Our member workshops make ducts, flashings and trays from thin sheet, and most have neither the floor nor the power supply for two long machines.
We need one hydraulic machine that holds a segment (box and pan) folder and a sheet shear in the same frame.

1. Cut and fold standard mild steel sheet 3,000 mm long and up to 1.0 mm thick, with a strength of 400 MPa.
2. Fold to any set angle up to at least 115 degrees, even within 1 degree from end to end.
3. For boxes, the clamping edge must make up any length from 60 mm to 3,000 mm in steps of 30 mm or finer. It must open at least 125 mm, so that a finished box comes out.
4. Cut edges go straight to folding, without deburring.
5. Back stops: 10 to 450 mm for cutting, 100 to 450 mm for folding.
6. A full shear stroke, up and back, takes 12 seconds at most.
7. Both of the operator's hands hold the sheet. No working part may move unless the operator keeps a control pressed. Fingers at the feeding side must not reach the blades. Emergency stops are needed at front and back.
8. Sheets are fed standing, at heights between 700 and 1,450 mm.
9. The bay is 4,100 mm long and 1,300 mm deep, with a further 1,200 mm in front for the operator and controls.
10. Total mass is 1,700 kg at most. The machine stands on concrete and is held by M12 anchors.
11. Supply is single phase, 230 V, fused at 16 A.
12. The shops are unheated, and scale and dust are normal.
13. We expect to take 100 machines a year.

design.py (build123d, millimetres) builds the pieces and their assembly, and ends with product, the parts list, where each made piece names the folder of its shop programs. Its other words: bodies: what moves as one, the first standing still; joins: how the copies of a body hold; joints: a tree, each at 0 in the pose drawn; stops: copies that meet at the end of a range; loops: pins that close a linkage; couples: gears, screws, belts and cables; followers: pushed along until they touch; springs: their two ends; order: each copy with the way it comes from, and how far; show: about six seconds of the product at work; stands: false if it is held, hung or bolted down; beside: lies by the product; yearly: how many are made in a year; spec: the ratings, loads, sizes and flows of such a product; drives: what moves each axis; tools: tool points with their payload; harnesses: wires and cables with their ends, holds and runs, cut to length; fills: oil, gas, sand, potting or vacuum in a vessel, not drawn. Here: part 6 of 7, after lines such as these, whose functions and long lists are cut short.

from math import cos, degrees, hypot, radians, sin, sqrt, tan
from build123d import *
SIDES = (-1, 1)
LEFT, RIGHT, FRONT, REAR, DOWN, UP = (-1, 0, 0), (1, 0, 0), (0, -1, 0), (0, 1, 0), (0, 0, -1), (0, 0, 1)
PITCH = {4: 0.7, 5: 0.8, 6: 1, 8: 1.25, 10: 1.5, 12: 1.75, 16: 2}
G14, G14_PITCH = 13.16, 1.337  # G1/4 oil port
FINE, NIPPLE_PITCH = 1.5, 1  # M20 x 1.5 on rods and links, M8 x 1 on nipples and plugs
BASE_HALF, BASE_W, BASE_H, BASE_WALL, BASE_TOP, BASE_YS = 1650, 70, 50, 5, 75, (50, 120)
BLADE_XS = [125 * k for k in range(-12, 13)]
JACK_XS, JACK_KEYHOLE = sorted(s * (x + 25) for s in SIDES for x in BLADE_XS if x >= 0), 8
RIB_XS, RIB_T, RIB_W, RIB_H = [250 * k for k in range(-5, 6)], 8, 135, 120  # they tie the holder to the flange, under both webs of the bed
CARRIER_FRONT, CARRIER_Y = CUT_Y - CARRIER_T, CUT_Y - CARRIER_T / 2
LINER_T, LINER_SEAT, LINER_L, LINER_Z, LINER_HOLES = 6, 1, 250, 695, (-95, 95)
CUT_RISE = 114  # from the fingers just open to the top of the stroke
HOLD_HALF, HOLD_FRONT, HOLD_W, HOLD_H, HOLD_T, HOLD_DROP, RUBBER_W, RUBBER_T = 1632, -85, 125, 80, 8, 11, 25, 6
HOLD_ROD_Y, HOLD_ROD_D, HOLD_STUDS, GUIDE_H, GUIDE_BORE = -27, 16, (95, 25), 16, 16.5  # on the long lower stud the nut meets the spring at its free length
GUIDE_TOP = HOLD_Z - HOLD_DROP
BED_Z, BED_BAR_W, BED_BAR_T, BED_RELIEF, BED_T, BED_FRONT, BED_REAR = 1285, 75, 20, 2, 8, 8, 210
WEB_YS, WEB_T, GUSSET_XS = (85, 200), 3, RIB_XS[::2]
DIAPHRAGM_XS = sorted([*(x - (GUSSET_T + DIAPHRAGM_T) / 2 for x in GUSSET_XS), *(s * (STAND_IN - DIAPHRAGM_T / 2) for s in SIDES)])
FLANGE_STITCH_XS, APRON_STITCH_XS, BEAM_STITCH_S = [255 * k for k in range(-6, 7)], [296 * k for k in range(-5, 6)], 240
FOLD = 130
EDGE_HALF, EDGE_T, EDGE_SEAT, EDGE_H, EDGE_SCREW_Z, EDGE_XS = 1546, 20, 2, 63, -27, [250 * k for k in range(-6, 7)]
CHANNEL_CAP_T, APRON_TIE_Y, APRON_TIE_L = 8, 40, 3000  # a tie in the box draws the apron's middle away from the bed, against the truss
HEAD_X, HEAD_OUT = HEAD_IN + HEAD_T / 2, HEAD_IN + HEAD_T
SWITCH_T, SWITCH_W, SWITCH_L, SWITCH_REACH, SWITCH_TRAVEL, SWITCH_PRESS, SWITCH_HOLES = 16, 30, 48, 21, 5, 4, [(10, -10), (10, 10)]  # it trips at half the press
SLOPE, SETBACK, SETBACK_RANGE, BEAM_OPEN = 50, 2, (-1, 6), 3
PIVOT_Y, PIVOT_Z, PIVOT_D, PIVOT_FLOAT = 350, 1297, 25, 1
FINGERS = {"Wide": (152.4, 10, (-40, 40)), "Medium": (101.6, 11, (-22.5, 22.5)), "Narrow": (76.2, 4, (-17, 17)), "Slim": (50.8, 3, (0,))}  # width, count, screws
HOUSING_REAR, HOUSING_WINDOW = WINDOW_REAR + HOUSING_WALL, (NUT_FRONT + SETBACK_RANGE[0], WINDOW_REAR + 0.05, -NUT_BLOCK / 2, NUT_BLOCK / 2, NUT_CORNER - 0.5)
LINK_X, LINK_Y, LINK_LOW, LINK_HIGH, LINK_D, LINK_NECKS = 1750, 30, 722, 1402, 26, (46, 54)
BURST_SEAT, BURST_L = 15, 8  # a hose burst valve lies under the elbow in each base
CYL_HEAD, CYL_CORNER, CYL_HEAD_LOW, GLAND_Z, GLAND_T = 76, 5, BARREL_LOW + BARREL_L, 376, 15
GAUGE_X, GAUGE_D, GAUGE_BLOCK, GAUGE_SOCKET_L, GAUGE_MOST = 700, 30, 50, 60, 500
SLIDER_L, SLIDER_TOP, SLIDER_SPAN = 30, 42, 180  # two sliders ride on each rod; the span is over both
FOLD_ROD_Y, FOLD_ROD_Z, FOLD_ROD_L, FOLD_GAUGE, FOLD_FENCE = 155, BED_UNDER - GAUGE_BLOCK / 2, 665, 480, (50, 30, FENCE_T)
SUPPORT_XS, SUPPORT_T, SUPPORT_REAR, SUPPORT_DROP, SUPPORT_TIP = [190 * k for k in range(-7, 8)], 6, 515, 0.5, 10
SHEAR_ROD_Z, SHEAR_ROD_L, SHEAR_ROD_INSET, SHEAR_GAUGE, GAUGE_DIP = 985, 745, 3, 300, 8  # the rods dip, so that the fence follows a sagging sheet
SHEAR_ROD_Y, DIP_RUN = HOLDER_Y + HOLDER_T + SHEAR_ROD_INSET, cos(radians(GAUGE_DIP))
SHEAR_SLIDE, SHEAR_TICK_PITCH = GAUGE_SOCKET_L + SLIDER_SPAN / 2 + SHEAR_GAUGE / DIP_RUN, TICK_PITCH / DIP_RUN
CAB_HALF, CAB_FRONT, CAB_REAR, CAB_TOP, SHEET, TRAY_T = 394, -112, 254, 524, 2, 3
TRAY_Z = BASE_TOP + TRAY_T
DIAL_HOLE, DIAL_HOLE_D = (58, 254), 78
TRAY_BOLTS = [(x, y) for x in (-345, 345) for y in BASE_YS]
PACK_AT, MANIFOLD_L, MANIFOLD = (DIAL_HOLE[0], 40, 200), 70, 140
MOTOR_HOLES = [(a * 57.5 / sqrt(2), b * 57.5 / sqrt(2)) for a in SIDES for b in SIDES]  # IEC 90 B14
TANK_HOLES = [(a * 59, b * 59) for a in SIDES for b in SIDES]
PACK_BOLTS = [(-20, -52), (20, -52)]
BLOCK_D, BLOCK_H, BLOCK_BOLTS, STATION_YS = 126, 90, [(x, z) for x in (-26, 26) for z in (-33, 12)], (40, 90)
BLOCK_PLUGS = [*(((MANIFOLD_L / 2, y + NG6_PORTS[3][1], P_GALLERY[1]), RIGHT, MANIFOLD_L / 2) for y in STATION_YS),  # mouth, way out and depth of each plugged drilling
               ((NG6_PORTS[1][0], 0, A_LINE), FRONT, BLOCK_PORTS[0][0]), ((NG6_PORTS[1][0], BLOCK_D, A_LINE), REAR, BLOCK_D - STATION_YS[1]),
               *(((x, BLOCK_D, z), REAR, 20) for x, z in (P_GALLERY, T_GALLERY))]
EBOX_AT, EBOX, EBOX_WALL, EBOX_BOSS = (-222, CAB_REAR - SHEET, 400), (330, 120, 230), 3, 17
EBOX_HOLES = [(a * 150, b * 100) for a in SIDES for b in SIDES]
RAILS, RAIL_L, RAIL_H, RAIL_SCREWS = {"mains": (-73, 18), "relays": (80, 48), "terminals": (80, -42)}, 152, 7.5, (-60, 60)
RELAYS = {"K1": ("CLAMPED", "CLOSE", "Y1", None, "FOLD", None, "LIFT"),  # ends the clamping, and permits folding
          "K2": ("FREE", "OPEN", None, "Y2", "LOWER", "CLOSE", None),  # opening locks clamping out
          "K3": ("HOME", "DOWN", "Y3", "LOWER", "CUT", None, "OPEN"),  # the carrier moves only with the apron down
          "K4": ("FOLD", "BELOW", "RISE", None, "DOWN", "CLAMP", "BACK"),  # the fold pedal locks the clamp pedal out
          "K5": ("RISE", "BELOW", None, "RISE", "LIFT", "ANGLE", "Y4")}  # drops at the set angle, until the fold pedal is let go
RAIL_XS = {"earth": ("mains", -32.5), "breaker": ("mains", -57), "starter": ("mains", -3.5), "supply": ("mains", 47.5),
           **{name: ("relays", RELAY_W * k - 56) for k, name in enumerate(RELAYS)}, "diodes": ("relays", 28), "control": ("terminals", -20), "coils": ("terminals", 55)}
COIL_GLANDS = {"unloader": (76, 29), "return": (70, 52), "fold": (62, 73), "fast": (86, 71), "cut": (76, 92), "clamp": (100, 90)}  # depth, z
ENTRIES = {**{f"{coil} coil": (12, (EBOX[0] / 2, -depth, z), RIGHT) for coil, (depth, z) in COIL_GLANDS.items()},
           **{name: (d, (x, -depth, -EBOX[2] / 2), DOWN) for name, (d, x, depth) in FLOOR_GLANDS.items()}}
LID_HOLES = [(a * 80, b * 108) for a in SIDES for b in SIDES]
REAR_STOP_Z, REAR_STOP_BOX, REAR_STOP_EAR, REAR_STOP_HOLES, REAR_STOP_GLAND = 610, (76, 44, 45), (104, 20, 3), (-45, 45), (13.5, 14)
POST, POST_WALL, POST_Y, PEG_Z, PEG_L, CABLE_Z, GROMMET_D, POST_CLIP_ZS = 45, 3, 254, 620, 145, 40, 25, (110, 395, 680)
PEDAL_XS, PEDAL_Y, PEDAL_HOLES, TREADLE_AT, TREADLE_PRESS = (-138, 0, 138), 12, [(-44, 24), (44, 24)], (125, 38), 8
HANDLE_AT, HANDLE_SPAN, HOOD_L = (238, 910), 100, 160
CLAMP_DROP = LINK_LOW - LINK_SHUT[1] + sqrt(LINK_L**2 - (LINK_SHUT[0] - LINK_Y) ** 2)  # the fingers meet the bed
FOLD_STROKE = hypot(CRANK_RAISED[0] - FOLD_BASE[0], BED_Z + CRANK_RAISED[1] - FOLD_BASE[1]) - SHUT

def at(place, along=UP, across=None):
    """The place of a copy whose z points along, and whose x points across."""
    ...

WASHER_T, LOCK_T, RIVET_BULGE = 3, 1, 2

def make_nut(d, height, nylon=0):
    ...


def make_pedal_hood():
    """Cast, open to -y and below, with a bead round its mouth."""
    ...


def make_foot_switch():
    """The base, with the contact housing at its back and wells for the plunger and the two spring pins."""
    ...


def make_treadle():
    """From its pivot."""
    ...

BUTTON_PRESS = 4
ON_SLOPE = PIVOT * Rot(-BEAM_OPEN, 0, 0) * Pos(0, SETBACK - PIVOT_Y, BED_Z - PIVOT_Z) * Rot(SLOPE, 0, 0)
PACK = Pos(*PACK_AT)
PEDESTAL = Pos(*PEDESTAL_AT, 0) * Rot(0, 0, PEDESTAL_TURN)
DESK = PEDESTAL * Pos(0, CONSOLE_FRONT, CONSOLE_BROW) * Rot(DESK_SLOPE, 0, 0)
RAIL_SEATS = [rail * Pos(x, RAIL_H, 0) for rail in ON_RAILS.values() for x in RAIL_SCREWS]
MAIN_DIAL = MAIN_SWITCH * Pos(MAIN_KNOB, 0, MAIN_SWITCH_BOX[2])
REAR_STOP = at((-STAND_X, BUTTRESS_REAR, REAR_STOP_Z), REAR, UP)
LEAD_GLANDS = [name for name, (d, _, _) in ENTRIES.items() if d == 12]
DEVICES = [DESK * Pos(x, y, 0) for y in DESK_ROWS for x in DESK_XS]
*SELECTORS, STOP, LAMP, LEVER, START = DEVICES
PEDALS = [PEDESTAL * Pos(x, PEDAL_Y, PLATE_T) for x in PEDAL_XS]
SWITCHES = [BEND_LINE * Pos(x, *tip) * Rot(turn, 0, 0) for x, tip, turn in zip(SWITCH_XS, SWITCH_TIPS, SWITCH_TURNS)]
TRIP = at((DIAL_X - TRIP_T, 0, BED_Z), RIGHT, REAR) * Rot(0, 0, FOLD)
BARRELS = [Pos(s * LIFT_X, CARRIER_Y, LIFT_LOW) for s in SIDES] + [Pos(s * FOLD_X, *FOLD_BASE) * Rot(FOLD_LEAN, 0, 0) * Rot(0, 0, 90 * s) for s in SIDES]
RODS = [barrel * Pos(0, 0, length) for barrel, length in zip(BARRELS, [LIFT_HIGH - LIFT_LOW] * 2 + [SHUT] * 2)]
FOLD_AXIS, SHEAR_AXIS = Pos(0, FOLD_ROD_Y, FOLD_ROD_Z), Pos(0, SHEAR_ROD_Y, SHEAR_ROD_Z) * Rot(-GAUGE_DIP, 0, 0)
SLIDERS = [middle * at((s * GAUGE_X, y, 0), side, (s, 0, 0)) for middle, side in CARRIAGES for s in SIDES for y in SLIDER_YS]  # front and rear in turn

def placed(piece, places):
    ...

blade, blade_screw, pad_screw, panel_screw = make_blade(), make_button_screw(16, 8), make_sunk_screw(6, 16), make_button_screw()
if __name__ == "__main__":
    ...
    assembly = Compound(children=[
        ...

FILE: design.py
        *placed(make_nut(22, 5), [device * at((0, 0, -SHEET), DOWN) for device in DEVICES]),  # Panel nut
        *placed(make_foot_switch(), PEDALS),  # Foot switch
        *placed(make_pedal_hood(), PEDALS),  # Pedal hood
        *placed(make_treadle(), [pedal * Pos(0, *TREADLE_AT) for pedal in PEDALS]),  # Treadle
        *placed(panel_screw, [pedal * Pos(x, y, 4) for pedal in PEDALS for x, y in PEDAL_HOLES]),  # Pedal screw
    ])


# ---------------------------------------------------------------- product

BLACK, GREY, WARM_GREY, BRIGHT, DARK, ZINC = "#20201e paint", "#4a4a4c paint", "#5c5957 paint", "steel", "blackened steel", "zinc steel"
S235, S355, C45, CRMO, DC01, BRONZE = "mild steel S235", "structural steel S355", "steel C45", "alloy steel 42CrMo4", "steel DC01", "bronze CuSn12"
ENDS = ((1, "left", -1), (2, "right", 1))  # copy, name, side
CYLINDERS = ("left lift", "right lift", "left fold", "right fold")


def span(name, first, last=None):
    """The names of copies first to last, or of the first so many."""
    return [f"{name}-{k}" for k in (range(first, last + 1) if last else range(1, first + 1))]


def share(name, k, count):
    """The copies of unit k, where each unit has so many."""
    return span(name, count * (k - 1) + 1, count * k)


def each(k, *names):
    return [f"{name}-{k}" for name in names]


def both(*names):
    return each(1, *names) + each(2, *names)


def point(place, x=0, y=0, z=0):
    return list((place * Pos(x, y, z)).position)


def way(place, along=UP):
    return list((place * Pos(*along)).position - place.position)


def thread(male, d, start, along, length, pitch=None):
    return {"male": male, "d": d, "pitch": pitch or PITCH[d], "from": list(start), "to": list(Vector(start) + Vector(along) * length)}


def tapped(d, places, along, depth, pitch=None):
    return [thread(False, d, place, along, depth, pitch) for place in places]


def made(material, finish, *names):
    return {name: {"folder": name.lower().replace(" ", "_").replace("-", "_"), "material": material, "finish": finish} for name in names}


def unit(bought, material, finish, grams, threads=()):
    return {"bought": bought, "material": material, "finish": finish, "grams": grams, **({"threads": list(threads)} if threads else {})}


pieces = {
    **made(S235, BLACK, "Base cap", "Post gusset", "Toe pad", "Heel cap", "Heel pad", "Stand cap", "Buttress cap", "Hose sleeve", "Holder flange", "Bed gusset", "Bed plate",
           "Chute rail", "Chute", "Carrier rail", "Carrier leg", "Carrier brace", "Brace sleeve", "Shear table", "Table rail", "Table bracket", "Rod guide", "Spring sleeve", "End guard",
           "Hold-down", "Beam floor", "Beam brace", "Truss block", "Hand loop", "Apron angle", "Gauge socket", "Fold gauge arm", "Shear gauge hanger", "Shear fence", "Pedestal peg",
           "Switch pad", "Shear gauge socket", "Gauge handle", "Sheet support", "Fence spine", "Holder rib", "Bed diaphragm", "Leg head", "Apron channel", "Channel cap",
           "Hold-down screen", "Apron skirt"),
    **made(S355, BLACK, "Base tube", "Base post", "Foot arm", "Foot knee", "Foot toe", "Heel", "Stand", "Buttress", "Diagonal brace", "Bracket cheek", "Cylinder bracket", "Cylinder socket",
           "Slideway", "Side way", "Blade holder", "Bed web", "Rear web", "Bed bar", "Head spacer", "Head plate", "Setback housing", "Carrier plate", "Keep bar", "Link box", "Link arm", "Arm gusset",
           "Beam plate", "Beam cheek", "Beam truss", "Beam stud", "Apron plate", "Apron truss", "Truss stud", "Hinge leaf", "Inner ear", "Outer ear", "Hinge bridge", "Apron crank",
           "Cylinder base", "Cylinder barrel", "Cylinder head", "Fold fence"),
    **made(C45, BLACK, "Link rod", "Apron edge bar", "Clevis", "Tie rod"),
    **made(C45, DARK, "Hold-down rod", "Seat washer", "Nut block", "Pivot sleeve", "Setback screw", "Link spacer", "Dial spacer", "Gauge slider", *(f"{size} clamp" for size in FINGERS)),
    **made(C45, "chrome", "Piston rod"),
    **made(C45, BRIGHT, "Piston", "Gauge rod", "Shear gauge rod"),
    **made("ductile iron", BLACK, "Cylinder gland"),
    **made(CRMO, BRIGHT, "Hinge pin", *(f"{size} finger" for size in FINGERS)),
    **made(CRMO, DARK, "Link bolt", "Cylinder pin"),
    **made("tool steel D2", BRIGHT, "Blade"),
    **made(S235, BRIGHT, "Table edge"),
    **made(S235, DARK, "Keep block", "Nut block plate", "Angle dial", "Trip arm", "Switch plate"),
    **made(BRONZE, "bronze", "Hinge bush", "Slide liner", "Side pad"),
    **made("stainless steel 304", "stainless steel", "Keep shim", "Pad shim", "Blade shim"),
    **made("rubber NBR", "black rubber", "Hold-down strip"),
    **made("felt", "dark grey felt", "Slide wiper"),
    **made("spring steel", DARK, "Hold-down spring"),
    **made("aluminium 6061-T6", "aluminium", "Valve block"),
    **made("galvanised steel DX51D", ZINC, "Mounting plate"),
    **made("acetal (POM)", "black plastic", "Hose comb"),
    **made(DC01, GREY, "Cabinet tray", "Cabinet body", "Cabinet cover"),
    **made(S235, GREY, "Cable bar", "Cable bar foot"),
    **made(S235, WARM_GREY, "Pedestal plate", "Pedestal post"),
    **made(DC01, WARM_GREY, "Console tub", "Console top", "Console side", "Console back"),
}
standard = {
    "Blade screw": "ISO7380 M8x16", "Jack screw": "ISO4026 M12x12", "Pad screw": "ISO10642 M6x16", "Keep screw": "ISO4762 M10x60", "Brace stud": "ROD M16x220",
    "Truss nut": "ISO4032 M16", "Locknut": "ISO7040 M12", "Finger screw": "ISO4762 M8x35 12.9", "Pivot bolt": "ISO4762 M12x110", "Setback locknut": "ISO7040 M16",
    "Lower link nut": "ISO4035 M20x1.5", "Edge bar screw": "ISO4762 M8x35", "Leaf bolt": "ISO4017 M12x35", "Set screw": "ISO4026 M6x12", "Dial screw": "ISO10642 M6x25",
    "Switch screw": "ISO4762 M4x25", "Tie rod nut": "ISO4032 M10", "Socket set screw": "ISO4026 M8x10", "Gauge stop bolt": "ISO4017 M12x20",
    "Slider screw": "ISO4762 M8x20", "Tray bolt": "ISO4017 M8x20", "Pack bolt": "ISO4017 M8x16", "Motor screw": "ISO4762 M8x70", "Tank bolt": "ISO4017 M6x16",
    "Block screw": "ISO4762 M8x140", "Side pad screw": "ISO4762 M6x50", "Lower pad screw": "ISO4762 M6x16", "Transport bolt": "ISO4017 M12x20", "Apron tie": "ROD M12x3000",
    **dict.fromkeys(("Cover screw", "Box screw", "Console screw", "Handle screw", "Pedal screw", "Lid screw", "Plate screw",
                     "Clip screw", "Strip screw", "Main switch screw", "Rear stop screw"), "ISO7380 M5x10"), **dict.fromkeys(("Comb screw", "Post screw", "Switch plate screw"), "ISO7380 M5x16"),
    **dict.fromkeys(("Cover nut", "Rail nut", "Console nut", "Strip nut", "Clip nut"), "CLINCH M5"),
    "Leaf dowel": "ISO2338 10x40", "Earth stud": "ISO7380 M5x20", "Earth nut": "ISO4032 M5",
}
pieces |= {name: {"bought": size, "finish": ZINC if name == "Transport bolt" else DARK} for name, size in standard.items()}

MOTOR = "induction motor IEC 90 B14, single phase 230 V 2.2 kW 2800 rpm"
PUMP = "power pack manifold with gear pump 3.2 ml/rev, strainer, relief valve 100 bar, check valve and unloading valve 24 V 20 W"
ROD_END, LIMIT = "spherical rod end 20, male M20x1.5", "limit switch with roller plunger, trips at 2 of its 5 mm, one positive break and one make contact, 24 V 3 A"
PEDAL, ENCLOSURE = "foot switch with hood, spring return, 24 V 3 A", "die-cast enclosure 330 x 230 x 120, IP54, with lid"
SELECTOR, E_STOP = "selector switch 22 mm, two positions, one make and one break contact, 24 V", "emergency stop button 22 mm, latching, two break contacts, 24 V"
BUTTON, TOGGLE = "illuminated push button 22 mm, 24 V", "lever switch 22 mm, maintained, 24 V"
ISOLATOR = "lockable main switch, two poles, 230 V 25 A, enclosed IP65, with earth terminal and two glands"
BOXED_STOP = "emergency stop button in a slim box, IP65, latching, two break contacts, 24 V"
port_stud, panel_thread = [thread(True, G14, (0, 0, 0), DOWN, 11, G14_PITCH)], [thread(True, 22, (0, 0, 0), DOWN, 16, 1)]
rod_end_thread = [thread(True, 20, (0, 0, -30), DOWN, 48, 1.5)]
manifold_threads = (tapped(6, [(-MANIFOLD_L / 2, y, z) for y, z in TANK_HOLES], RIGHT, 14) + tapped(8, [(x, y, TRAY_Z - PACK_AT[2]) for x, y in PACK_BOLTS], UP, 16)
                    + tapped(8, [(x, MANIFOLD / 2, z) for x, z in BLOCK_BOLTS], FRONT, 18) + tapped(G14, [(0, -MANIFOLD / 2, DIAL_HOLE[1] - PACK_AT[2])], REAR, 13, G14_PITCH))
box_threads = (tapped(5, [(u, 0, v) for u, v in EBOX_HOLES], FRONT, EBOX_BOSS) + tapped(5, [(u, 2 - EBOX[1], v) for u, v in LID_HOLES], REAR, 12)
               + [thread(False, d, place, -Vector(out), EBOX_WALL, 1.5) for d, place, out in ENTRIES.values()])
pieces |= {
    "Cylinder O-ring": {"bought": "ORING 45x3", "material": "rubber NBR"},
    "Tank O-ring": {"bought": "ORING 91x3", "material": "rubber NBR"},
    "Port O-ring": {"bought": "ORING 9.25x1.78", "material": "rubber NBR"},
    **dict.fromkeys(("Gallery plug", "Grease plug"), unit("socket taper plug DIN 906 M8x1", "steel", DARK, 2, [thread(True, 8, (0, 0, 0), DOWN, 8, NIPPLE_PITCH)])),
    "Stitch weld": unit("welding wire ISO 14341-A G3Si1, laid as a fillet 100 long", S235, BLACK, 17),
    **{name: unit(f"knurled rivet nut M{d}, small countersunk head, for a wall of {wall}", "steel", ZINC, grams, tapped(d, [(0, 0, -wall - RIVET_BULGE)], DOWN, d)) | {"set": True}
       for name, d, wall, grams in (("Base rivet nut", 8, BASE_WALL, 5), ("Post rivet nut", 5, POST_WALL, 2))},
    "Tray lock washer": unit("ribbed lock washer M8", "spring steel", DARK, 0.6),
    "Tank lock washer": unit("ribbed lock washer M6", "spring steel", DARK, 0.4),
    "Stack screw": unit("socket screw M5x130 10.9 of the NG6 valve stack's bolt kit", "steel", DARK, 21, [thread(True, 5, (0, 0, -130), UP, 22)]),
    "Long stack screw": unit("socket screw M5x170 10.9 of the NG6 valve stack's bolt kit", "steel", DARK, 27, [thread(True, 5, (0, 0, -170), UP, 22)]),
    "Shaft key": unit("parallel key DIN 6885 A 8x7x40", "steel", BRIGHT, 17),
    "Large washer": unit("large washer ISO 7093 M12", "steel", DARK, 22),
    "Retaining ring": unit("retaining clip DIN 471 20x1.2", "spring steel", DARK, 2),
    "Rod ring": unit("retaining clip DIN 471 16x1", "spring steel", DARK, 1),
    "Spring pin": unit("spring pin ISO 8752 4x24", "spring steel", DARK, 2),
    "Upper link nut": unit("thin nut M20x1.5, left hand", "steel", DARK, 36, tapped(20, [(0, 0, 0)], UP, 10, 1.5)),
    "Grease nipple": unit("grease nipple DIN 71412 M8x1", "steel", ZINC, 5, [thread(True, 8, (0, 0, 0), DOWN, 6, 1)]),
    "Pin nipple": unit("funnel grease nipple DIN 3405 A M8x1", "steel", ZINC, 3, [thread(True, 8, (0, 0, 0), DOWN, 6, NIPPLE_PITCH)]),
    "Burst valve": unit("hose burst valve insert G1/4, shuts at 10 l/min", "steel", BRIGHT, 7, [thread(True, G14, (0, 0, 0), DOWN, BURST_L, G14_PITCH)]),
    "Lower rod end": unit(ROD_END, "steel", DARK, 260, rod_end_thread),
    "Lower rod end ball": unit(ROD_END, "steel", BRIGHT, 90),
    "Upper rod end": unit(ROD_END + " left hand", "steel", DARK, 260, rod_end_thread),
    "Upper rod end ball": unit(ROD_END + " left hand", "steel", BRIGHT, 90),
    "Handwheel": unit("disc handwheel 100, bore 12", "aluminium", "black paint", 240),
    "Star knob": unit("star knob 40 with stud M8x16", "PA6", "black plastic", 30, [thread(True, 8, (0, 0, 16), DOWN, 16)]),
    "Thumb screw": unit("knurled thumb screw DIN 464 M5x12", "steel", DARK, 16, [thread(True, 5, (0, 0, 0), DOWN, 12)]),
    "Limit switch": unit(LIMIT, "zinc", "black plastic", 90),
    "Switch plunger": unit(LIMIT, "steel", BRIGHT, 10),
    "Rod seal": unit("polyurethane rod seal 28x36x6.3", "rubber PU", "blue plastic", 3),
    "Rod wiper": unit("polyurethane wiper 28x36x5, press-in", "rubber PU", "black rubber", 3),
    "Piston seal": unit("polyurethane piston seal 50x39x4.2", "rubber PU", "blue plastic", 4),
    "Guide ring": unit("split guide band 50x47x10", "PTFE", "brown plastic", 5) | {"flexible": True},
    "Hose elbow": unit("swivel elbow G1/4 with crimp ferrule DN6", "steel", ZINC, 130, port_stud),
    "Hose nipple": unit("straight hose fitting G1/4 with crimp ferrule DN6", "steel", ZINC, 90, port_stud),
    "Pump manifold": unit(PUMP, "aluminium", "aluminium", 5200, manifold_threads),
    "Pump shaft": unit(PUMP, "steel", BRIGHT, 430),
    "Motor case": unit(MOTOR, "aluminium", "black paint", 17000, tapped(8, [(x, y, 0) for x, y in MOTOR_HOLES], UP, 15)),
    "Motor shaft": unit(MOTOR, "steel", BRIGHT, 400),
    "Oil tank": unit("steel oil tank 7.5 l with filler breather, level glass and drain cock", "steel", "black paint", 3000),
    "Pressure gauge": unit("pressure gauge 63, 0 to 250 bar, G1/4 back entry", "stainless steel", "stainless steel", 220, port_stud),
    "Hydraulic lock": unit("double pilot check valve, NG6 sandwich", "steel", DARK, 1000),
    "Throttle valve": unit("double throttle check valve, meter-out, NG6 sandwich", "steel", DARK, 1100),
    "Counterbalance valve": unit("counterbalance valve in B, set to 25 bar, piloted 3 to 1 from A, with free return, NG6 sandwich", "steel", DARK, 1300),
    "Two-speed valve": unit("fast and slow valve, NG6 sandwich: three-way flow regulator into A, set to 1.4 l/min, with free return and a bypass coil 24 V 15 W", "steel", DARK, 1600),
    "Solenoid valve": unit("solenoid valve NG6 4/3, A and B to tank in the centre, 24 V 30 W", "cast iron", DARK, 2000),
    "Pressure switch": unit("pressure switch 30 to 210 bar, G1/4, 24 V", "steel", ZINC, 300, port_stud),
    "Electric box": unit(ENCLOSURE, "aluminium", GREY, 1700, box_threads),
    "Electric box lid": unit(ENCLOSURE, "aluminium", GREY, 420),
    **{name: unit(f"cable gland M{d}x1.5", "PA6", "black plastic", grams, [thread(True, d, (0, 0, 0), DOWN, 8, 1.5)])
       for name, d, grams in (("Lead gland", 12, 4), ("Power gland", 16, 6), ("Cable gland", 20, 9))},
    "Gland nut": unit("gland lock nut M20x1.5", "PA6", "black plastic", 3, tapped(20, [(0, 0, 0)], UP, 5, 1.5)),
    "Grommet": unit("grommet for a 25 hole in 3 mm", "rubber EPDM", "black rubber", 3),
    "Cabinet grommet": unit("grommet for a 25 hole in 2 mm", "rubber NBR", "black rubber", 2.5),
    "Lead clip": unit("P-clip 11", "steel", ZINC, 4),
    "Bundle clip": unit("P-clip 18", "steel", ZINC, 6),
    "Conduit clip": unit("P-clip 16", "steel", ZINC, 5),
    "Cable clip": unit("P-clip 12", "steel", ZINC, 4),
    "Small clip": unit("P-clip 5", "steel", ZINC, 3),
    "Hose clip": unit("P-clip 28", "steel", ZINC, 9),
    "DIN rail": unit("DIN rail 35x7.5, 152 long", "steel", ZINC, 55),
    "Earth terminal": unit("earth terminal block 4 mm2, three ways", "PA6", "green plastic", 35),
    "Circuit breaker": unit("circuit breaker, two poles, 230 V D16", "PA6", "light grey plastic", 220),
    "Motor starter": unit("contactor 18 A with holding contact and coil 24 V 5 W, wired to its thermal overload relay 12 to 18 A", "PA6", "dark grey plastic", 600),
    "Power supply": unit("rail power supply 230 V to 24 V 100 W, class II, fused", "PC", "light grey plastic", 340),
    "Main switch": unit(ISOLATOR, "PA6", "yellow plastic", 150),
    "Main switch knob": unit(ISOLATOR, "PA6", "red plastic", 25),
    "Rear stop": unit(BOXED_STOP, "PA6", "yellow plastic", 110),
    "Rear stop button": unit(BOXED_STOP, "PA6", "#c8323c plastic", 15),
    "Control relay": unit("plug-in relay, two changeover contacts 8 A, coil 24 V 0.5 W, on a rail socket with freewheel diode", "PA6", "blue plastic", 65),
    "Diode module": unit("rail module of four diodes 1N5408, common cathode", "PA6", "green plastic", 50),
    "Control terminals": unit("row of 25 terminal blocks 1.5 mm2 with end plates", "PA6", "light grey plastic", 110),
    "Coil terminals": unit("row of 6 double-level terminal blocks 4 mm2 with end plate, lower level bridged", "PA6", "light grey plastic", 100),
    "Terminal strip": unit("spring terminal strip 1.5 mm2, six poles", "PA6", "light grey plastic", 35),
    "Bow handle": unit("bow handle 100, tapped M5", "PA6", "black plastic", 50, tapped(5, [(s * HANDLE_SPAN / 2, 0, 0) for s in SIDES], UP, 11)),
    "Selector": unit(SELECTOR, "zinc", "chrome", 50, panel_thread),
    "Selector knob": unit(SELECTOR, "PA6", "black plastic", 6),
    "Emergency stop": unit(E_STOP, "zinc", "chrome", 55, panel_thread),
    "Emergency stop button": unit(E_STOP, "PA6", "#c8323c plastic", 15),
    "Pump switch": unit(BUTTON, "zinc", "chrome", 50, panel_thread),
    "Pump button": unit(BUTTON, "PC", "#3f8f78 plastic", 4),
    "Power switch": unit(TOGGLE, "zinc", "chrome", 50, panel_thread),
    "Power switch lever": unit(TOGGLE, "steel", "black plastic", 15),
    "Pilot lamp": unit("pilot lamp 22 mm, LED 24 V 0.5 W", "PC", "white plastic", 25, panel_thread),
    "Panel nut": unit("panel nut M22x1", "brass", "nickel", 8, tapped(22, [(0, 0, 0)], UP, 5, 1)),
    "Foot switch": unit(PEDAL, "aluminium", "light grey paint", 400),
    "Pedal hood": unit(PEDAL, "aluminium", "#c87a1c paint", 550),
    "Treadle": unit(PEDAL, "aluminium", "light grey paint", 150),
}

FINGER_COPIES = [copy for size, (_, count, _) in FINGERS.items() for copy in span(f"{size} finger", count)]
CLAMP_COPIES = [copy.replace("finger", "clamp") for copy in FINGER_COPIES]
FINGER_SCREWS = span("Finger screw", sum(count * len(screws) for _, count, screws in FINGERS.values()))
UPPER_BLADE_SCREWS, LOWER_BLADE_SCREWS = span("Blade screw", len(BLADE_XS)), span("Blade screw", len(BLADE_XS) + 1, 2 * len(BLADE_XS))
STITCHES = iter(span("Stitch weld", len(FLANGE_STITCH_XS) + len(SIDES) + len(APRON_STITCH_XS)))
FLANGE_STITCHES, BEAM_STITCHES, APRON_STITCHES = ([next(STITCHES) for _ in row] for row in (FLANGE_STITCH_XS, SIDES, APRON_STITCH_XS))
RIBS, DIAPHRAGMS, BED_GUSSETS = span("Holder rib", len(RIB_XS)), span("Bed diaphragm", len(DIAPHRAGM_XS)), span("Bed gusset", len(GUSSET_XS))
SUPPORTS = span("Sheet support", len(SUPPORT_XS))
TUB_NUTS, TOP_NUTS = (span("Console nut", 4)[k::2] for k in (0, 1))
RAIL_DEVICES = dict(zip(RAIL_XS, [*each(1, "Earth terminal", "Circuit breaker", "Motor starter", "Power supply"), *span("Control relay", len(RELAYS)),
                                  *each(1, "Diode module", "Control terminals", "Coil terminals")]))
RAIL_COPIES, RAIL_NUTS = dict(zip(RAILS, span("DIN rail", len(RAILS)))), span("Rail nut", len(RAIL_SEATS))

bodies = {
    "frame": ["Base tube-1"],
    "carrier": [*each(1, "Carrier plate", "Carrier brace", "Brace sleeve", "Brace stud", "Carrier rail", "Shear table", "Table edge", "Table rail"), "Blade-2", *LOWER_BLADE_SCREWS,
                *span("Slide liner", 4), *span("Slide wiper", 8), *span("Side pad", 4), *span("Pad shim", 4), *span("Pad screw", 8), *span("Side pad screw", 4), *span("Link spacer", 4),
                *span("Lower pad screw", 4), *both("Carrier leg", "Leg head", "Transport bolt", "Table bracket", "Link box", "Truss nut", "Link bolt", "Lower rod end ball")],
    "hold-down": ["Hold-down-1", "Hold-down screen-1", *both("Hold-down strip", "Hold-down rod", "Rod ring", "Seat washer"), *span("Locknut", 4)],
    "pivots": [*both("Nut block", "Nut block plate", "Pivot sleeve", "Pivot bolt", "Large washer"), *span("Locknut", 5, 6)],
    "beam": [*each(1, "Beam plate", "Beam floor", "Beam brace", "Beam truss", "Truss block", "Beam stud"), "Truss nut-3", *both("Beam cheek", "Hand loop", "Link arm", "Upper rod end ball"),
             *both("Arm gusset"), *span("Link box", 3, 4), *span("Grease nipple", 5, 6), *span("Link bolt", 3, 4), *span("Link spacer", 5, 8),
             *BEAM_STITCHES, *FINGER_COPIES, *CLAMP_COPIES, *FINGER_SCREWS],
    "apron": [*each(1, "Apron plate", "Apron skirt", "Apron edge bar", "Apron angle", "Apron channel", "Apron tie", "Apron truss", "Truss stud", "Angle dial"), *span("Truss nut", 4, 5), *APRON_STITCHES,
              *span("Edge bar screw", len(EDGE_XS)), *span("Leaf bolt", 6), *span("Leaf dowel", 4), *span("Set screw", 5, 6), *span("Hinge bush", 7, 8), *span("Locknut", 7, 8),
              *both("Channel cap", "Hinge leaf", "Inner ear", "Outer ear", "Hinge bridge", "Apron crank", "Hinge pin", "Dial spacer", "Dial screw")],
    "trip arm": ["Trip arm-1", "Thumb screw-1"],
    "upper plunger": ["Switch plunger-1"],
    "lower plunger": ["Switch plunger-2"],
    "carrier plunger": ["Switch plunger-3"],
    "fold gauge": ["Fold fence-1", "Gauge handle-1", *both("Fold gauge arm", "Star knob"), *span("Gauge slider", 4), *span("Slider screw", 4)],
    "shear gauge": ["Shear fence-1", "Fence spine-1", "Gauge handle-2", *both("Shear gauge hanger"), *span("Star knob", 3, 4), *span("Gauge slider", 5, 8), *span("Slider screw", 5, 8)],
    "rotor": each(1, "Motor shaft", "Shaft key", "Pump shaft"),
    "stop button": ["Emergency stop button-1"],
    "rear stop button": ["Rear stop button-1"],
    "pump button": ["Pump button-1"],
    "main knob": ["Main switch knob-1"],
    "power lever": ["Power switch lever-1"],
    **{f"selector {k}": [f"Selector knob-{k}"] for k in (1, 2)},
    **{f"treadle {k}": [f"Treadle-{k}"] for k in (1, 2, 3)},
}
for k, end, _ in ENDS:
    bodies[f"{end} link"] = each(k, "Link rod", "Lower rod end", "Upper rod end", "Lower link nut", "Upper link nut")
    bodies[f"{end} handwheel"] = each(k, "Setback screw", "Setback locknut", "Handwheel", "Spring pin")
for k, name in enumerate(CYLINDERS, 1):
    bodies[f"{name} barrel"] = [*each(k, "Cylinder base", "Cylinder barrel", "Cylinder head", "Cylinder gland", "Rod seal", "Rod wiper", "Burst valve", "Cylinder pin", "Pin nipple", "Retaining ring"),
                                *share("Cylinder O-ring", k, 3), *share("Tie rod", k, 4), *share("Tie rod nut", k, 4), *share("Hose elbow", k, 2)]
    bodies[f"{name} rod"] = [*each(k, "Piston rod", "Piston", "Piston seal", "Clevis", "Set screw"), *share("Guide ring", k, 2), *each(k + 4, "Cylinder pin", "Pin nipple", "Retaining ring")]


def welds(first, *others):
    return [[first, other, "weld"] for other in others]


# Welds are MAG, stitched along the beams; cabinet and console, with their cable bars, are TIG welded.
# Pistons, link bolts, set screws and the screws of blades, liners, pads, keeps and dial go in with thread lock.
joins = [
    *welds("Base tube-1", "Base tube-2", *both("Base cap", "Base post", "Cylinder socket")),
    *welds("Base tube-2", *both("Base cap", "Base post", "Diagonal brace")),
    *welds("Holder flange-1", *each(1, "Blade holder", "Bed web", "Rear web"), *FLANGE_STITCHES, *RIBS, *DIAPHRAGMS),
    *welds("Bed web-1", *BED_GUSSETS, *DIAPHRAGMS),
    *([gusset, diaphragm, "weld"] for gusset, diaphragm in zip(BED_GUSSETS, DIAPHRAGMS[1:-1])),
    *welds("Rear web-1", *BED_GUSSETS, *DIAPHRAGMS, *both("Gauge socket")),
    *welds("Bed plate-1", "Bed bar-1", *BED_GUSSETS, *each(1, "Bed web", "Rear web"), *both("Gauge socket"), *SUPPORTS),
    *welds("Blade holder-1", *both("Shear gauge socket"), *RIBS),
    *welds("Chute rail-1", "Chute-1"),
    *welds("Switch pad-1", "Head plate-2"),
    *welds("Switch pad-2", *each(2, "Stand", "Buttress")),
    *([copy, seat, "press"] for copy, seat in zip(span("Hinge bush", 8), both("Head plate") + span("Cylinder socket", 4) + both("Apron crank"))),
    *welds("Carrier plate-1", "Carrier rail-1", "Carrier brace-1", "Shear table-1", *both("Leg head", "Link box")),
    *welds("Carrier brace-1", "Brace sleeve-1"),
    *welds("Shear table-1", "Table edge-1", "Table rail-1", "Carrier rail-1"),
    *([copy, "Carrier plate-1", "glue"] for copy in span("Slide wiper", 8)),
    *([copy, "Hold-down-1", "glue"] for copy in both("Hold-down strip")),
    *welds("Hold-down-1", "Hold-down screen-1"),
    *welds("Beam plate-1", "Beam floor-1", "Beam brace-1", "Beam truss-1", "Truss block-1", *BEAM_STITCHES),
    *welds("Beam floor-1", "Beam brace-1"),
    *welds("Beam truss-1", "Beam stud-1"),
    *welds("Apron angle-1", "Apron plate-1", "Apron truss-1", *APRON_STITCHES),
    *welds("Apron truss-1", "Truss stud-1"),
    *welds("Apron plate-1", "Apron skirt-1", "Apron channel-1", *both("Channel cap")),
    *welds("Apron channel-1", *both("Channel cap")),
    *([copy, "Apron plate-1", "press"] for copy in span("Leaf dowel", 4)),
    *welds("Fold fence-1", *both("Fold gauge arm")),
    *welds("Gauge handle-1", *both("Fold gauge arm")),
    *welds("Fence spine-1", "Shear fence-1", *both("Shear gauge hanger")),
    *welds("Gauge handle-2", *both("Shear gauge hanger")),

    *welds("Cabinet body-1", "Cabinet tray-1", *both("Cable bar foot")),
    *([*each(k, "Cable bar", "Cable bar foot"), "weld"] for k in (1, 2, 3)),
    ["Clip nut-1", "Cabinet body-1", "press"],
    *([copy, "Cabinet tray-1", "press"] for copy in span("Cover nut", 3)),
    *([f"Base rivet nut-{k}", f"Base tube-{BASE_YS.index(y) + 1}", "stake"] for k, (_, y) in enumerate(TRAY_BOLTS, 1)),
    *([copy, "Pedestal post-1", "stake"] for copy in span("Post rivet nut", 3)),
    *([copy, "Mounting plate-1", "press"] for copy in RAIL_NUTS),
    *([RAIL_DEVICES[name], RAIL_COPIES[rail], "snap"] for name, (rail, _) in RAIL_XS.items()),
    *welds("Pedestal post-1", "Pedestal plate-1", "Pedestal peg-1", "Console tub-1"),
    *welds("Console tub-1", "Console top-1", *both("Console side")),
    *welds("Console top-1", *both("Console side")),
    *welds("Console side-2", "Cable bar foot-3"),
    *([copy, "Console tub-1", "press"] for copy in TUB_NUTS + both("Strip nut")),
    *([copy, "Console top-1", "press"] for copy in TOP_NUTS),
]
for k in (1, 2):
    joins += [
        *welds(f"Foot arm-{k}", *each(k, "Base post", "Post gusset", "Foot knee", "Heel", "Stand", "Buttress", "Side way")),
        *welds(f"Base post-{k}", f"Post gusset-{k}"),
        *welds(f"Foot toe-{k}", *each(k, "Foot knee", "Toe pad")),
        *welds(f"Heel-{k}", *each(k, "Heel cap", "Heel pad")),
        *welds(f"Stand-{k}", *each(k, "Stand cap", "Buttress", "Diagonal brace", "Slideway", "Side way", "Head spacer"), f"Side way-{k + 2}",
               *each(1, "Blade holder", "Holder flange", "Bed plate", "Chute rail", "Bed web"), DIAPHRAGMS[1 - k]),
        *welds(f"Buttress-{k}", *each(k, "Buttress cap", "Hose sleeve", "Bracket cheek"), f"Bracket cheek-{k + 2}"),
        *welds(f"Cylinder bracket-{k}", f"Bracket cheek-{k}", *each(k + 2, "Bracket cheek", "Cylinder socket")),
        *welds(f"Head plate-{k}", *each(k, "Head spacer", "Setback housing")),
        *welds(f"Keep bar-{k}", *each(k, "Rod guide", "End guard")),
        *welds(f"Rod guide-{k}", f"Spring sleeve-{k}"),
        *welds(f"Leg head-{k}", *each(k, "Carrier leg", "Link box")),
        [*each(k, "Rod ring", "Hold-down rod"), "clamp"],
        *welds(f"Table bracket-{k}", *each(1, "Shear table", "Table edge", "Carrier brace")),
        *welds(f"Link arm-{k}", f"Arm gusset-{k}", f"Link box-{k + 2}"),
        *welds(f"Beam cheek-{k}", *each(k, "Link arm", "Arm gusset", "Hand loop"), *each(1, "Beam plate", "Beam floor", "Beam brace")),
        *welds(f"Inner ear-{k}", f"Hinge leaf-{k}"),
        *welds(f"Hinge bridge-{k}", *each(k, "Inner ear", "Outer ear", "Apron crank")),
        [f"Spring pin-{k}", f"Setback screw-{k}", "press"],
        [f"Spring pin-{k}", f"Handwheel-{k}", "press"],
    ]
joins += [[*each(k, "Rod wiper", "Cylinder gland"), "press"] for k in range(1, 5)]
joins += [[*each(k, "Retaining ring", "Cylinder pin"), "clamp"] for k in range(1, 9)]


def joint(name, kind, on, moves, place, axis, travel=None, **more):
    return {"name": name, "type": kind, "on": on, "moves": moves, "at": list(place), "axis": list(axis), **({"range": list(travel)} if travel else {}), **more}


def stop(name, value, *between):
    return {"joint": name, "at": value, "between": list(between)}


FOLD_GAUGE_RANGE, SHEAR_GAUGE_RANGE = (BED_BAR_W - FOLD_GAUGE, GAUGE_MOST - FOLD_GAUGE), (-SHEAR_GAUGE / DIP_RUN, SHEAR_ROD_L - SLIDER_SPAN / 2 - SHEAR_SLIDE)
DOWN_RODS = way(SHEAR_AXIS, REAR)
joints = [
    joint("shear", "slide", "frame", "carrier", (0, CARRIER_Y, LINER_Z), UP, (-CLAMP_DROP, CUT_RISE)),
    joint("fold", "hinge", "frame", "apron", (0, 0, BED_Z), LEFT, (0, FOLD), after={"shear": -CLAMP_DROP}, holds_by="load"),  # the oil in its cylinders moves and holds it
    joint("hold-down", "slide", "frame", "hold-down", (0, HOLD_ROD_Y, GUIDE_TOP), UP, (-HOLD_DROP, CUT_RISE)),
    joint("setback", "slide", "frame", "pivots", (HEAD_X, PIVOT_Y, PIVOT_Z), REAR, SETBACK_RANGE),
    joint("beam", "hinge", "pivots", "beam", (0, PIVOT_Y, PIVOT_Z), LEFT),
    joint("angle setter", "hinge", "apron", "trip arm", point(TRIP), LEFT, (0, FOLD), holds_by=["Thumb screw-1", "Angle dial-1"]),
    joint("upper limit", "slide", "frame", "upper plunger", point(SWITCHES[0], y=SWITCH_REACH), way(SWITCHES[0], REAR), (0, SWITCH_TRAVEL)),
    joint("lower limit", "slide", "frame", "lower plunger", point(SWITCHES[1], y=SWITCH_REACH), way(SWITCHES[1], REAR), (-SWITCH_PRESS, SWITCH_TRAVEL - SWITCH_PRESS)),
    joint("carrier limit", "slide", "frame", "carrier plunger", point(SWITCHES[2], y=SWITCH_REACH), REAR, (0, SWITCH_TRAVEL)),
    joint("fold gauge", "slide", "frame", "fold gauge", point(SLIDERS[0]), REAR, FOLD_GAUGE_RANGE, holds_by=["Star knob-1", "Gauge rod-1"]),
    joint("shear gauge", "slide", "frame", "shear gauge", point(SLIDERS[4]), DOWN_RODS, SHEAR_GAUGE_RANGE, holds_by=["Star knob-3", "Shear gauge rod-1"]),
    joint("pump", "hinge", "frame", "rotor", point(PACK, x=MANIFOLD_L), RIGHT),
    joint("emergency stop", "slide", "frame", "stop button", point(STOP), way(STOP, DOWN), (0, BUTTON_PRESS)),
    joint("rear stop", "slide", "frame", "rear stop button", point(REAR_STOP, z=REAR_STOP_BOX[2]), FRONT, (0, BUTTON_PRESS)),
    joint("pump start", "slide", "frame", "pump button", point(START), way(START, DOWN), (0, BUTTON_PRESS)),
    joint("main switch", "hinge", "frame", "main knob", point(MAIN_DIAL), RIGHT, (0, 90), holds_by=["Main switch-1", "Main switch knob-1"]),
    joint("power switch", "hinge", "frame", "power lever", point(LEVER, z=BUTTON_PRESS), way(LEVER, RIGHT), (0, 25), holds_by=["Power switch-1", "Power switch lever-1"]),
    *(joint(name, "hinge", "frame", f"selector {k}", point(place), way(place), (0, 90), holds_by=each(k, "Selector", "Selector knob"))
      for k, (name, place) in enumerate(zip(("shear or fold", "jog or automatic"), SELECTORS), 1)),
    *(joint(name, "hinge", "frame", f"treadle {k}", point(place, 0, *TREADLE_AT), way(place, RIGHT), (0, TREADLE_PRESS), holds_by=each(k, "Foot switch", "Treadle"))  # a spring inside lifts it
      for k, (name, place) in enumerate(zip(("fold pedal", "clamp pedal", "cut pedal"), PEDALS), 1)),
]
loops, couples = [], []
for k, end, s in ENDS:
    joints += [joint(f"{end} link", "hinge", "carrier", f"{end} link", (s * LINK_X, LINK_Y, LINK_LOW), RIGHT),  # both rod ends are ball joints that swing in one plane
               joint(f"{end} handwheel", "hinge", "frame", f"{end} handwheel", (s * HEAD_X, PIVOT_Y + HOUSING_REAR, PIVOT_Z), REAR)]
    loops.append({"between": [f"{end} link", "beam"], "at": [s * LINK_X, LINK_Y, LINK_HIGH], "axis": RIGHT})
    couples.append({"follows": f"{end} handwheel", "drive": "setback", "ratio": -360 / PITCH[16], "between": each(k, "Setback screw", "Nut block")})
for name, barrel, rod, driven in zip(CYLINDERS, BARRELS, RODS, ("carrier", "carrier", "apron", "apron")):
    leads = {"travel": (0, FOLD_STROKE), "after": {"shear": -CLAMP_DROP}} if name == "left fold" else {}
    joints += [joint(f"{name} swing", "hinge", "frame", f"{name} barrel", point(barrel), way(barrel, REAR)),
               joint(f"{name} stroke", "slide", f"{name} barrel", f"{name} rod", point(barrel, z=GLAND_Z), way(barrel), **leads)]
    loops.append({"between": [f"{name} rod", driven], "at": point(rod), "axis": way(rod, REAR)})

stops = [
    stop("shear", -CLAMP_DROP, "Wide finger-10", "Bed bar-1"), stop("shear", CUT_RISE, "Piston-1", "Cylinder head-1"),
    stop("fold", 0, "Piston-3", "Cylinder base-3"), stop("fold", FOLD, "Piston-3", "Cylinder head-3"),
    *(stop("angle setter", end, "Thumb screw-1", "Angle dial-1") for end in (0, FOLD)),
    stop("hold-down", -HOLD_DROP, "Hold-down-1", "Rod guide-1"),
    stop("setback", SETBACK_RANGE[0], "Nut block-1", "Setback housing-1"), stop("setback", SETBACK_RANGE[1], "Nut block-1", "Setback locknut-1"),
    stop("fold gauge", FOLD_GAUGE_RANGE[0], "Fold fence-1", "Bed bar-1"), stop("fold gauge", FOLD_GAUGE_RANGE[1], "Gauge slider-2", "Large washer-3"),
    stop("shear gauge", SHEAR_GAUGE_RANGE[0], "Gauge slider-5", "Shear gauge socket-1"), stop("shear gauge", SHEAR_GAUGE_RANGE[1], "Gauge slider-6", "Large washer-5"),
]


def put(copies, side=None, travel=60, **more):
    return {"put": [copies] if isinstance(copies, str) else copies, **({"from": list(side), "travel": travel} if side else {}), **more}


def from_ends(name, travel=60, way_out=1, first=1):
    """The left and the right copy, each from its own end (way_out -1: from the middle)."""
    return [put(f"{name}-{first + k - 1}", (s * way_out, 0, 0), travel) for k, _, s in ENDS]


def group(name, steps, side=None, travel=60, **more):
    return [{"group": name, "steps": steps}, put(f"@{name}", side, travel, **more)]


def cylinder_steps(k, **way_in):
    """Builds cylinder k on the bench and offers it to its socket."""
    up, down, front, rear = (way(BARRELS[k - 1], along) for along in (UP, DOWN, FRONT, REAR))
    rings = share("Cylinder O-ring", k, 3)
    rod = [put(f"Piston rod-{k}"), put(f"Piston-{k}", down), put([f"Piston seal-{k}", *share("Guide ring", k, 2)], in_place="opened")]
    head = [put(f"Cylinder head-{k}"), put(rings[1], in_place="opened")]
    gland = [put(f"Cylinder gland-{k}"), put([rings[2], f"Rod seal-{k}"], in_place="opened"), put(f"Rod wiper-{k}", up)]
    steps = [put(f"Cylinder base-{k}"), put(rings[0], in_place="opened"), put(f"Cylinder barrel-{k}", up), put(share("Tie rod", k, 4), up), *group(f"rod {k}", rod, up, 320),
             *group(f"head {k}", head, up, 220), *group(f"gland {k}", gland, up, 220), put(share("Tie rod nut", k, 4), up),
             put(f"Clevis-{k}", up), put(f"Set screw-{k}", rear), put(f"Burst valve-{k}", front), put(share("Hose elbow", k, 2), front)]
    return group(f"cylinder {k}", steps, **way_in)


def pin_steps(*pins):
    """Pins 1 to 4 go through the cylinders' bases, 5 to 8 through their clevises."""
    sides = {k: way(BARRELS[(k - 1) % 4], FRONT) for k in pins}
    return [step for k, side in sides.items() for step in (put(f"Cylinder pin-{k}", side, 70), put(f"Retaining ring-{k}", in_place="opened"), put(f"Pin nipple-{k}", side, 20))]


UP_SLOPE, OFF_FACE, OFF_BACK = way(ON_SLOPE, REAR), way(ON_SLOPE, UP), way(ON_SLOPE, DOWN)
frame_steps = [
    put("Base tube-1"), put("Base tube-2", REAR), *from_ends("Base cap"), put(both("Base post", "Cylinder socket"), UP), put(both("Post gusset"), UP), put(both("Foot arm"), UP),
    put(both("Foot knee"), FRONT), put(both("Foot toe"), FRONT), put(both("Toe pad"), FRONT, 120), put(both("Heel"), REAR), put(both("Heel cap"), UP), put(both("Heel pad"), REAR, 120),
    put(both("Stand"), UP), *from_ends("Buttress"), put(both("Stand cap", "Buttress cap"), REAR),
    put(both("Diagonal brace"), REAR, 300), put("Chute rail-1", REAR, 320), *from_ends("Hose sleeve", 80),
    *from_ends("Bracket cheek"), *from_ends("Bracket cheek", way_out=-1, first=3), *from_ends("Cylinder bracket", 100), put(span("Cylinder socket", 3, 4), way(BARRELS[2])),
    put("Chute-1", UP), put("Blade holder-1", FRONT),
    put("Holder flange-1", UP, 300), put(FLANGE_STITCHES, FRONT), put(RIBS, REAR, 320), put(both("Shear gauge socket"), REAR, 320),
    put("Bed web-1", UP, 300), put(DIAPHRAGMS, REAR, 200), put(BED_GUSSETS, UP, 120), put("Rear web-1", REAR, 200),
    *group("bed top", [put("Bed plate-1"), put(both("Gauge socket"), DOWN)], UP), put("Bed bar-1", UP), put(SUPPORTS, UP),
    put(both("Slideway"), FRONT), *from_ends("Side way"), *from_ends("Side way", first=3),
    *from_ends("Head spacer"), *from_ends("Head plate"), put(both("Setback housing"), UP), put(both("Switch pad"), RIGHT),
    *from_ends("Hinge bush"), put(span("Hinge bush", 3, 4), FRONT), *from_ends("Hinge bush", first=5), put(both("Grease nipple"), UP),
]
carrier_steps = [
    put("Carrier plate-1"), *from_ends("Leg head"), put(both("Carrier leg"), DOWN), *from_ends("Link box"), put("Carrier rail-1", FRONT),
    *group("bow", [put("Carrier brace-1"), put("Brace sleeve-1", REAR)], FRONT),
    put(both("Table bracket"), FRONT), put("Shear table-1", UP), put("Table rail-1", FRONT), put("Table edge-1", FRONT),
    put(both("Truss nut"), DOWN, 160), put("Brace stud-1", REAR, 240), put("Blade-2", REAR), put(LOWER_BLADE_SCREWS, REAR),
    put(span("Slide liner", 2), FRONT), put(span("Pad screw", 4), FRONT), put(span("Slide liner", 3, 4), REAR), put(span("Pad screw", 5, 8), REAR),
    put(span("Slide wiper", 4), FRONT), put(span("Slide wiper", 5, 8), REAR), *from_ends("Transport bolt", way_out=-1),
]
beam_steps = [
    put("Beam plate-1"), put("Beam floor-1", OFF_BACK), put("Beam brace-1", UP_SLOPE),
    put("Truss block-1", OFF_BACK), put("Truss nut-3", UP_SLOPE), put("Beam stud-1", UP_SLOPE), put("Beam truss-1", OFF_BACK, 200),
    *from_ends("Beam cheek"), put(BEAM_STITCHES, OFF_FACE), *from_ends("Link arm"), *from_ends("Link box", first=3),
    put(both("Arm gusset"), REAR), *from_ends("Hand loop"), put(span("Grease nipple", 5, 6), REAR),
]
apron_steps = [
    put("Apron plate-1"), put("Apron skirt-1", DOWN), put("Apron angle-1", FRONT), put(APRON_STITCHES, FRONT), put("Truss nut-5", UP), put("Truss stud-1", DOWN), put("Truss nut-4", DOWN, 100),
    put("Apron truss-1", DOWN), put("Apron channel-1", REAR), *from_ends("Channel cap"), put("Apron tie-1", RIGHT, APRON_TIE_L), *from_ends("Locknut", first=7),
    put("Apron edge bar-1", FRONT), put(span("Edge bar screw", len(EDGE_XS)), FRONT),
]
keep_steps, link_steps, lift_steps, fold_steps = [], [], [], []
for k, end, s in ENDS:
    out, inward = (s, 0, 0), (-s, 0, 0)
    hinge = [put(f"Hinge bridge-{k}"), put(f"Outer ear-{k}", UP), put(f"Inner ear-{k}", inward), put(f"Apron crank-{k}", out), put(f"Hinge leaf-{k}", inward), put(f"Hinge bush-{k + 6}", out)]
    apron_steps += [*group(f"{end} hinge", hinge, FRONT), put(share("Leaf bolt", k, 3), FRONT), put(share("Leaf dowel", k, 2), FRONT)]
    keep = [put(f"Keep bar-{k}"), *group(f"{end} guide", [put(f"Rod guide-{k}"), put(f"Spring sleeve-{k}", DOWN)], FRONT),
            put(f"End guard-{k}", out), put(f"Grease plug-{k}", out), put(f"Grease nipple-{k + 2}", inward)]
    keep_steps += group(f"{end} keep", keep, FRONT, 200)
    lift_steps += cylinder_steps(k, turn={"at": point(BARRELS[k - 1]), "axis": REAR, "angle": -s * 30}, path=[[-s * 70, 0, 0], [0, -400, 0]])
    fold_steps += cylinder_steps(k + 2, path=[way(BARRELS[k + 1], (-s * 50, 0, 0)), [s * 200, 0, 0]])
    link = [put(f"Link rod-{k}"), put(f"Lower link nut-{k}", DOWN), put(each(k, "Lower rod end", "Lower rod end ball"), DOWN), put(f"Upper link nut-{k}", UP),
            put(each(k, "Upper rod end", "Upper rod end ball"), UP), put(each(2 * k - 1, "Link spacer") + each(2 * k + 3, "Link spacer"), LEFT),
            put(each(2 * k, "Link spacer") + each(2 * k + 4, "Link spacer"), RIGHT)]
    link_steps += [*group(f"{end} link", link, UP, 80), put(f"Link bolt-{k}", out, 90)]
pack_steps = [
    put(["Pump manifold-1", "Pump shaft-1"]), *group("motor", [put(["Motor case-1", "Motor shaft-1"]), put("Shaft key-1", UP)], RIGHT), put(span("Motor screw", 4), LEFT, 200),
    put("Tank O-ring-1", in_place="opened"), put("Oil tank-1", LEFT, 200), put(span("Tank lock washer", 4), LEFT, 15), put(span("Tank bolt", 4), LEFT, 20), put("Pressure gauge-1", FRONT),
    *group("valve block", [put("Valve block-1"), *(put(f"Gallery plug-{k}", out) for k, (_, out, _) in enumerate(BLOCK_PLUGS, 1)), put(both("Port O-ring"), FRONT)], REAR),
    put(span("Block screw", 4), REAR, 140), put(span("Port O-ring", 3, 10), UP), put(each(1, "Counterbalance valve", "Throttle valve"), UP),
    put(span("Port O-ring", 11, 18), UP), put(both("Hydraulic lock"), UP), put(span("Port O-ring", 19, 22), UP), put("Two-speed valve-1", UP),
    put(span("Port O-ring", 23, 30), UP), put(both("Solenoid valve"), UP), put(span("Long stack screw", 4) + span("Stack screw", 4), UP, 180),
    put(["Pressure switch-1", *span("Hose nipple", 4)], LEFT, 20), put(span("Hose nipple", 5, 8), RIGHT, 20),
]
plate_steps = [
    put("Mounting plate-1"), put(RAIL_NUTS, REAR), put(list(RAIL_COPIES.values()), FRONT), put(span("Plate screw", 5, 4 + len(RAIL_SEATS)), FRONT),
    *(put(copy, FRONT, 100) for copy in RAIL_DEVICES.values()),
]
box_steps = [
    put("Electric box-1"), *group("mounting plate", plate_steps, FRONT, 130), put(span("Plate screw", 4), FRONT, 130), put(span("Lead gland", len(COIL_GLANDS)), RIGHT),
    put([*span("Lead gland", len(COIL_GLANDS) + 1, len(LEAD_GLANDS)), *both("Power gland"), "Cable gland-1", "Earth stud-2"], DOWN), *(put(nut, UP, 20) for nut in share("Earth nut", 2, 2)),
]
cabinet_steps = [
    put("Cabinet tray-1"), put(span("Cover nut", 3), REAR), put("Cabinet body-1", UP), put(both("Cable bar foot"), FRONT), put(both("Cable bar"), FRONT), put("Clip nut-1", REAR),
    *group("power pack", pack_steps, path=[[0, 0, 30], [0, -500, 0]]),
    put(span("Tray lock washer", 5, 6), DOWN), put(both("Pack bolt"), DOWN), put(both("Hose comb"), UP, 400), put(span("Comb screw", 4), REAR), put("Cabinet grommet-1", RIGHT),
]
electric_steps = [
    put("Grommet-1", path=[[0, 0, 25], [0, -50, 0], [-200, 0, 0], [0, 300, 0]]), put("Grommet-2", path=[[0, 0, 25], [0, -50, 0], [-425, 0, 0], [0, 300, 0]]),
    *group("electric box", box_steps, path=[[0, -5, 0], [0, 0, 62], [0, -500, 0]]), put([*span("Box screw", 4), "Earth stud-1"], REAR),
    *(put(nut, FRONT, 400) for nut in both("Earth nut")), put(["Main switch-1", "Main switch knob-1"], RIGHT, 150), put(both("Main switch screw"), RIGHT, 20),
    put(both("Conduit clip"), RIGHT), put(span("Clip screw", 9, 10), RIGHT), put(span("Conduit clip", 3, 7), REAR), put(span("Clip screw", 11, 15), REAR),
    put(each(1, "Rear stop", "Rear stop button"), REAR), put(both("Rear stop screw"), REAR), put(span("Small clip", 3, 6), REAR), put(span("Clip screw", 18, 21), REAR),
    *(put(copies, path=[[45, 0, 0], [0, 400, 0]]) for copies in (both("Small clip"), span("Clip screw", 16, 17))),
    put(["Lead clip-1", "Cable clip-4"], RIGHT, 150), put(["Clip screw-1", "Clip screw-8"], RIGHT, 150), put("Lead clip-2", REAR), put("Clip screw-2", REAR),
    *(put(copies, path=[[-45, 0, 0], [0, 400, 0]]) for copies in ([*span("Lead clip", 3, 5), "Bundle clip-1"], span("Clip screw", 3, 6))),
    *(put(copy, path=[[0, -80, 0], [200, 0, 0]]) for copy in ("Bundle clip-2", "Clip screw-7")),
]
PEDESTAL_LEFT, PEDESTAL_RIGHT, PEDESTAL_FRONT, PEDESTAL_REAR = (way(PEDESTAL, along) for along in (LEFT, RIGHT, FRONT, REAR))
pedestal_steps = [
    put("Pedestal plate-1"), put("Pedestal post-1", UP), put("Pedestal peg-1", PEDESTAL_FRONT),
    *group("console tub", [put("Console tub-1"), put(TUB_NUTS, PEDESTAL_FRONT, 10), put(both("Strip nut"), DOWN)], UP),
    put("Console side-1", PEDESTAL_LEFT), put("Console side-2", PEDESTAL_RIGHT), put("Cable bar foot-3", UP, 150), put("Cable bar-3", UP, 150),
    *group("console top", [put("Console top-1"), put(TOP_NUTS, PEDESTAL_FRONT, 10)], UP, 150),
    put("Grommet-3", PEDESTAL_FRONT), *(put(span(name, 3), PEDESTAL_REAR) for name in ("Post rivet nut", "Cable clip", "Post screw")),
    *(put(each(k, "Foot switch", "Pedal hood", "Treadle"), UP) for k in (1, 2, 3)), put(span("Pedal screw", 6), path=[[0, 0, 15], way(PEDESTAL, (0, -80, 0))]),
    put(["Cable gland-2", "Earth stud-3"], DOWN),
    *(put(copies, path=[[0, 0, 30], way(PEDESTAL, (0, 300, 0))]) for copies in ("Terminal strip-1", both("Strip screw"), "Gland nut-1", *share("Earth nut", 3, 2))),
    put("Bow handle-1", PEDESTAL_LEFT), put("Bow handle-2", PEDESTAL_RIGHT),
    put(span("Handle screw", 2), path=[way(PEDESTAL, (20, 0, 0)), way(PEDESTAL, (0, 300, 0))]), put(span("Handle screw", 3, 4), path=[way(PEDESTAL, (-20, 0, 0)), way(PEDESTAL, (0, 300, 0))]),
    *(put(device, way(DESK)) for device in (each(1, "Selector", "Selector knob"), each(2, "Selector", "Selector knob"), each(1, "Emergency stop", "Emergency stop button"),
                                            each(1, "Pump switch", "Pump button"), each(1, "Power switch", "Power switch lever"), ["Pilot lamp-1"])),
    put(span("Panel nut", 6), path=[way(DESK, (0, 0, -55)), way(PEDESTAL, (0, 300, 0))]),
]
UNDER_RODS, OVER_RODS = way(SHEAR_AXIS, DOWN), way(SHEAR_AXIS, UP)
fold_gauge_steps = [put("Fold fence-1"), put(both("Fold gauge arm"), DOWN), put("Gauge handle-1", DOWN), put(span("Gauge slider", 4), DOWN), put(span("Slider screw", 4), UP), *from_ends("Star knob")]
shear_gauge_steps = [put("Fence spine-1"), put("Shear fence-1", FRONT), put(both("Shear gauge hanger"), UP), put("Gauge handle-2", UP), put(span("Gauge slider", 5, 8), OVER_RODS),
                     put(span("Slider screw", 5, 8), UNDER_RODS, 30), *from_ends("Star knob", first=3)]
order = [
    *frame_steps,
    put(span("Jack screw", len(JACK_XS)), FRONT), put(span("Blade shim", len(BLADE_XS)), FRONT), put("Blade-1", FRONT), put(UPPER_BLADE_SCREWS, FRONT),
    *group("carrier", carrier_steps, FRONT, 500), put(span("Keep block", 4), FRONT), put(span("Keep shim", 4), FRONT), *keep_steps, put(span("Keep screw", 8), FRONT, 120),
    *(put([f"{name}-{k}", f"{name}-{k + 2}"], path=[[0, 50, 0], [s * 150, 0, 0]]) for name in ("Side pad", "Pad shim") for k, _, s in ENDS),
    *(put(share("Side pad screw", k, 2) + share("Lower pad screw", k, 2), (s, 0, 0)) for k, _, s in ENDS),
    *lift_steps, *pin_steps(1, 2, 5, 6),
    put(both("Hold-down spring"), DOWN, 300), put(both("Hold-down rod"), UP, 400), put(both("Rod ring"), in_place="opened"),
    *group("hold-down", [put("Hold-down-1"), put("Hold-down screen-1", UP), put(both("Hold-down strip"), DOWN)], path=[[0, 0, 35], [0, -350, 0]]),
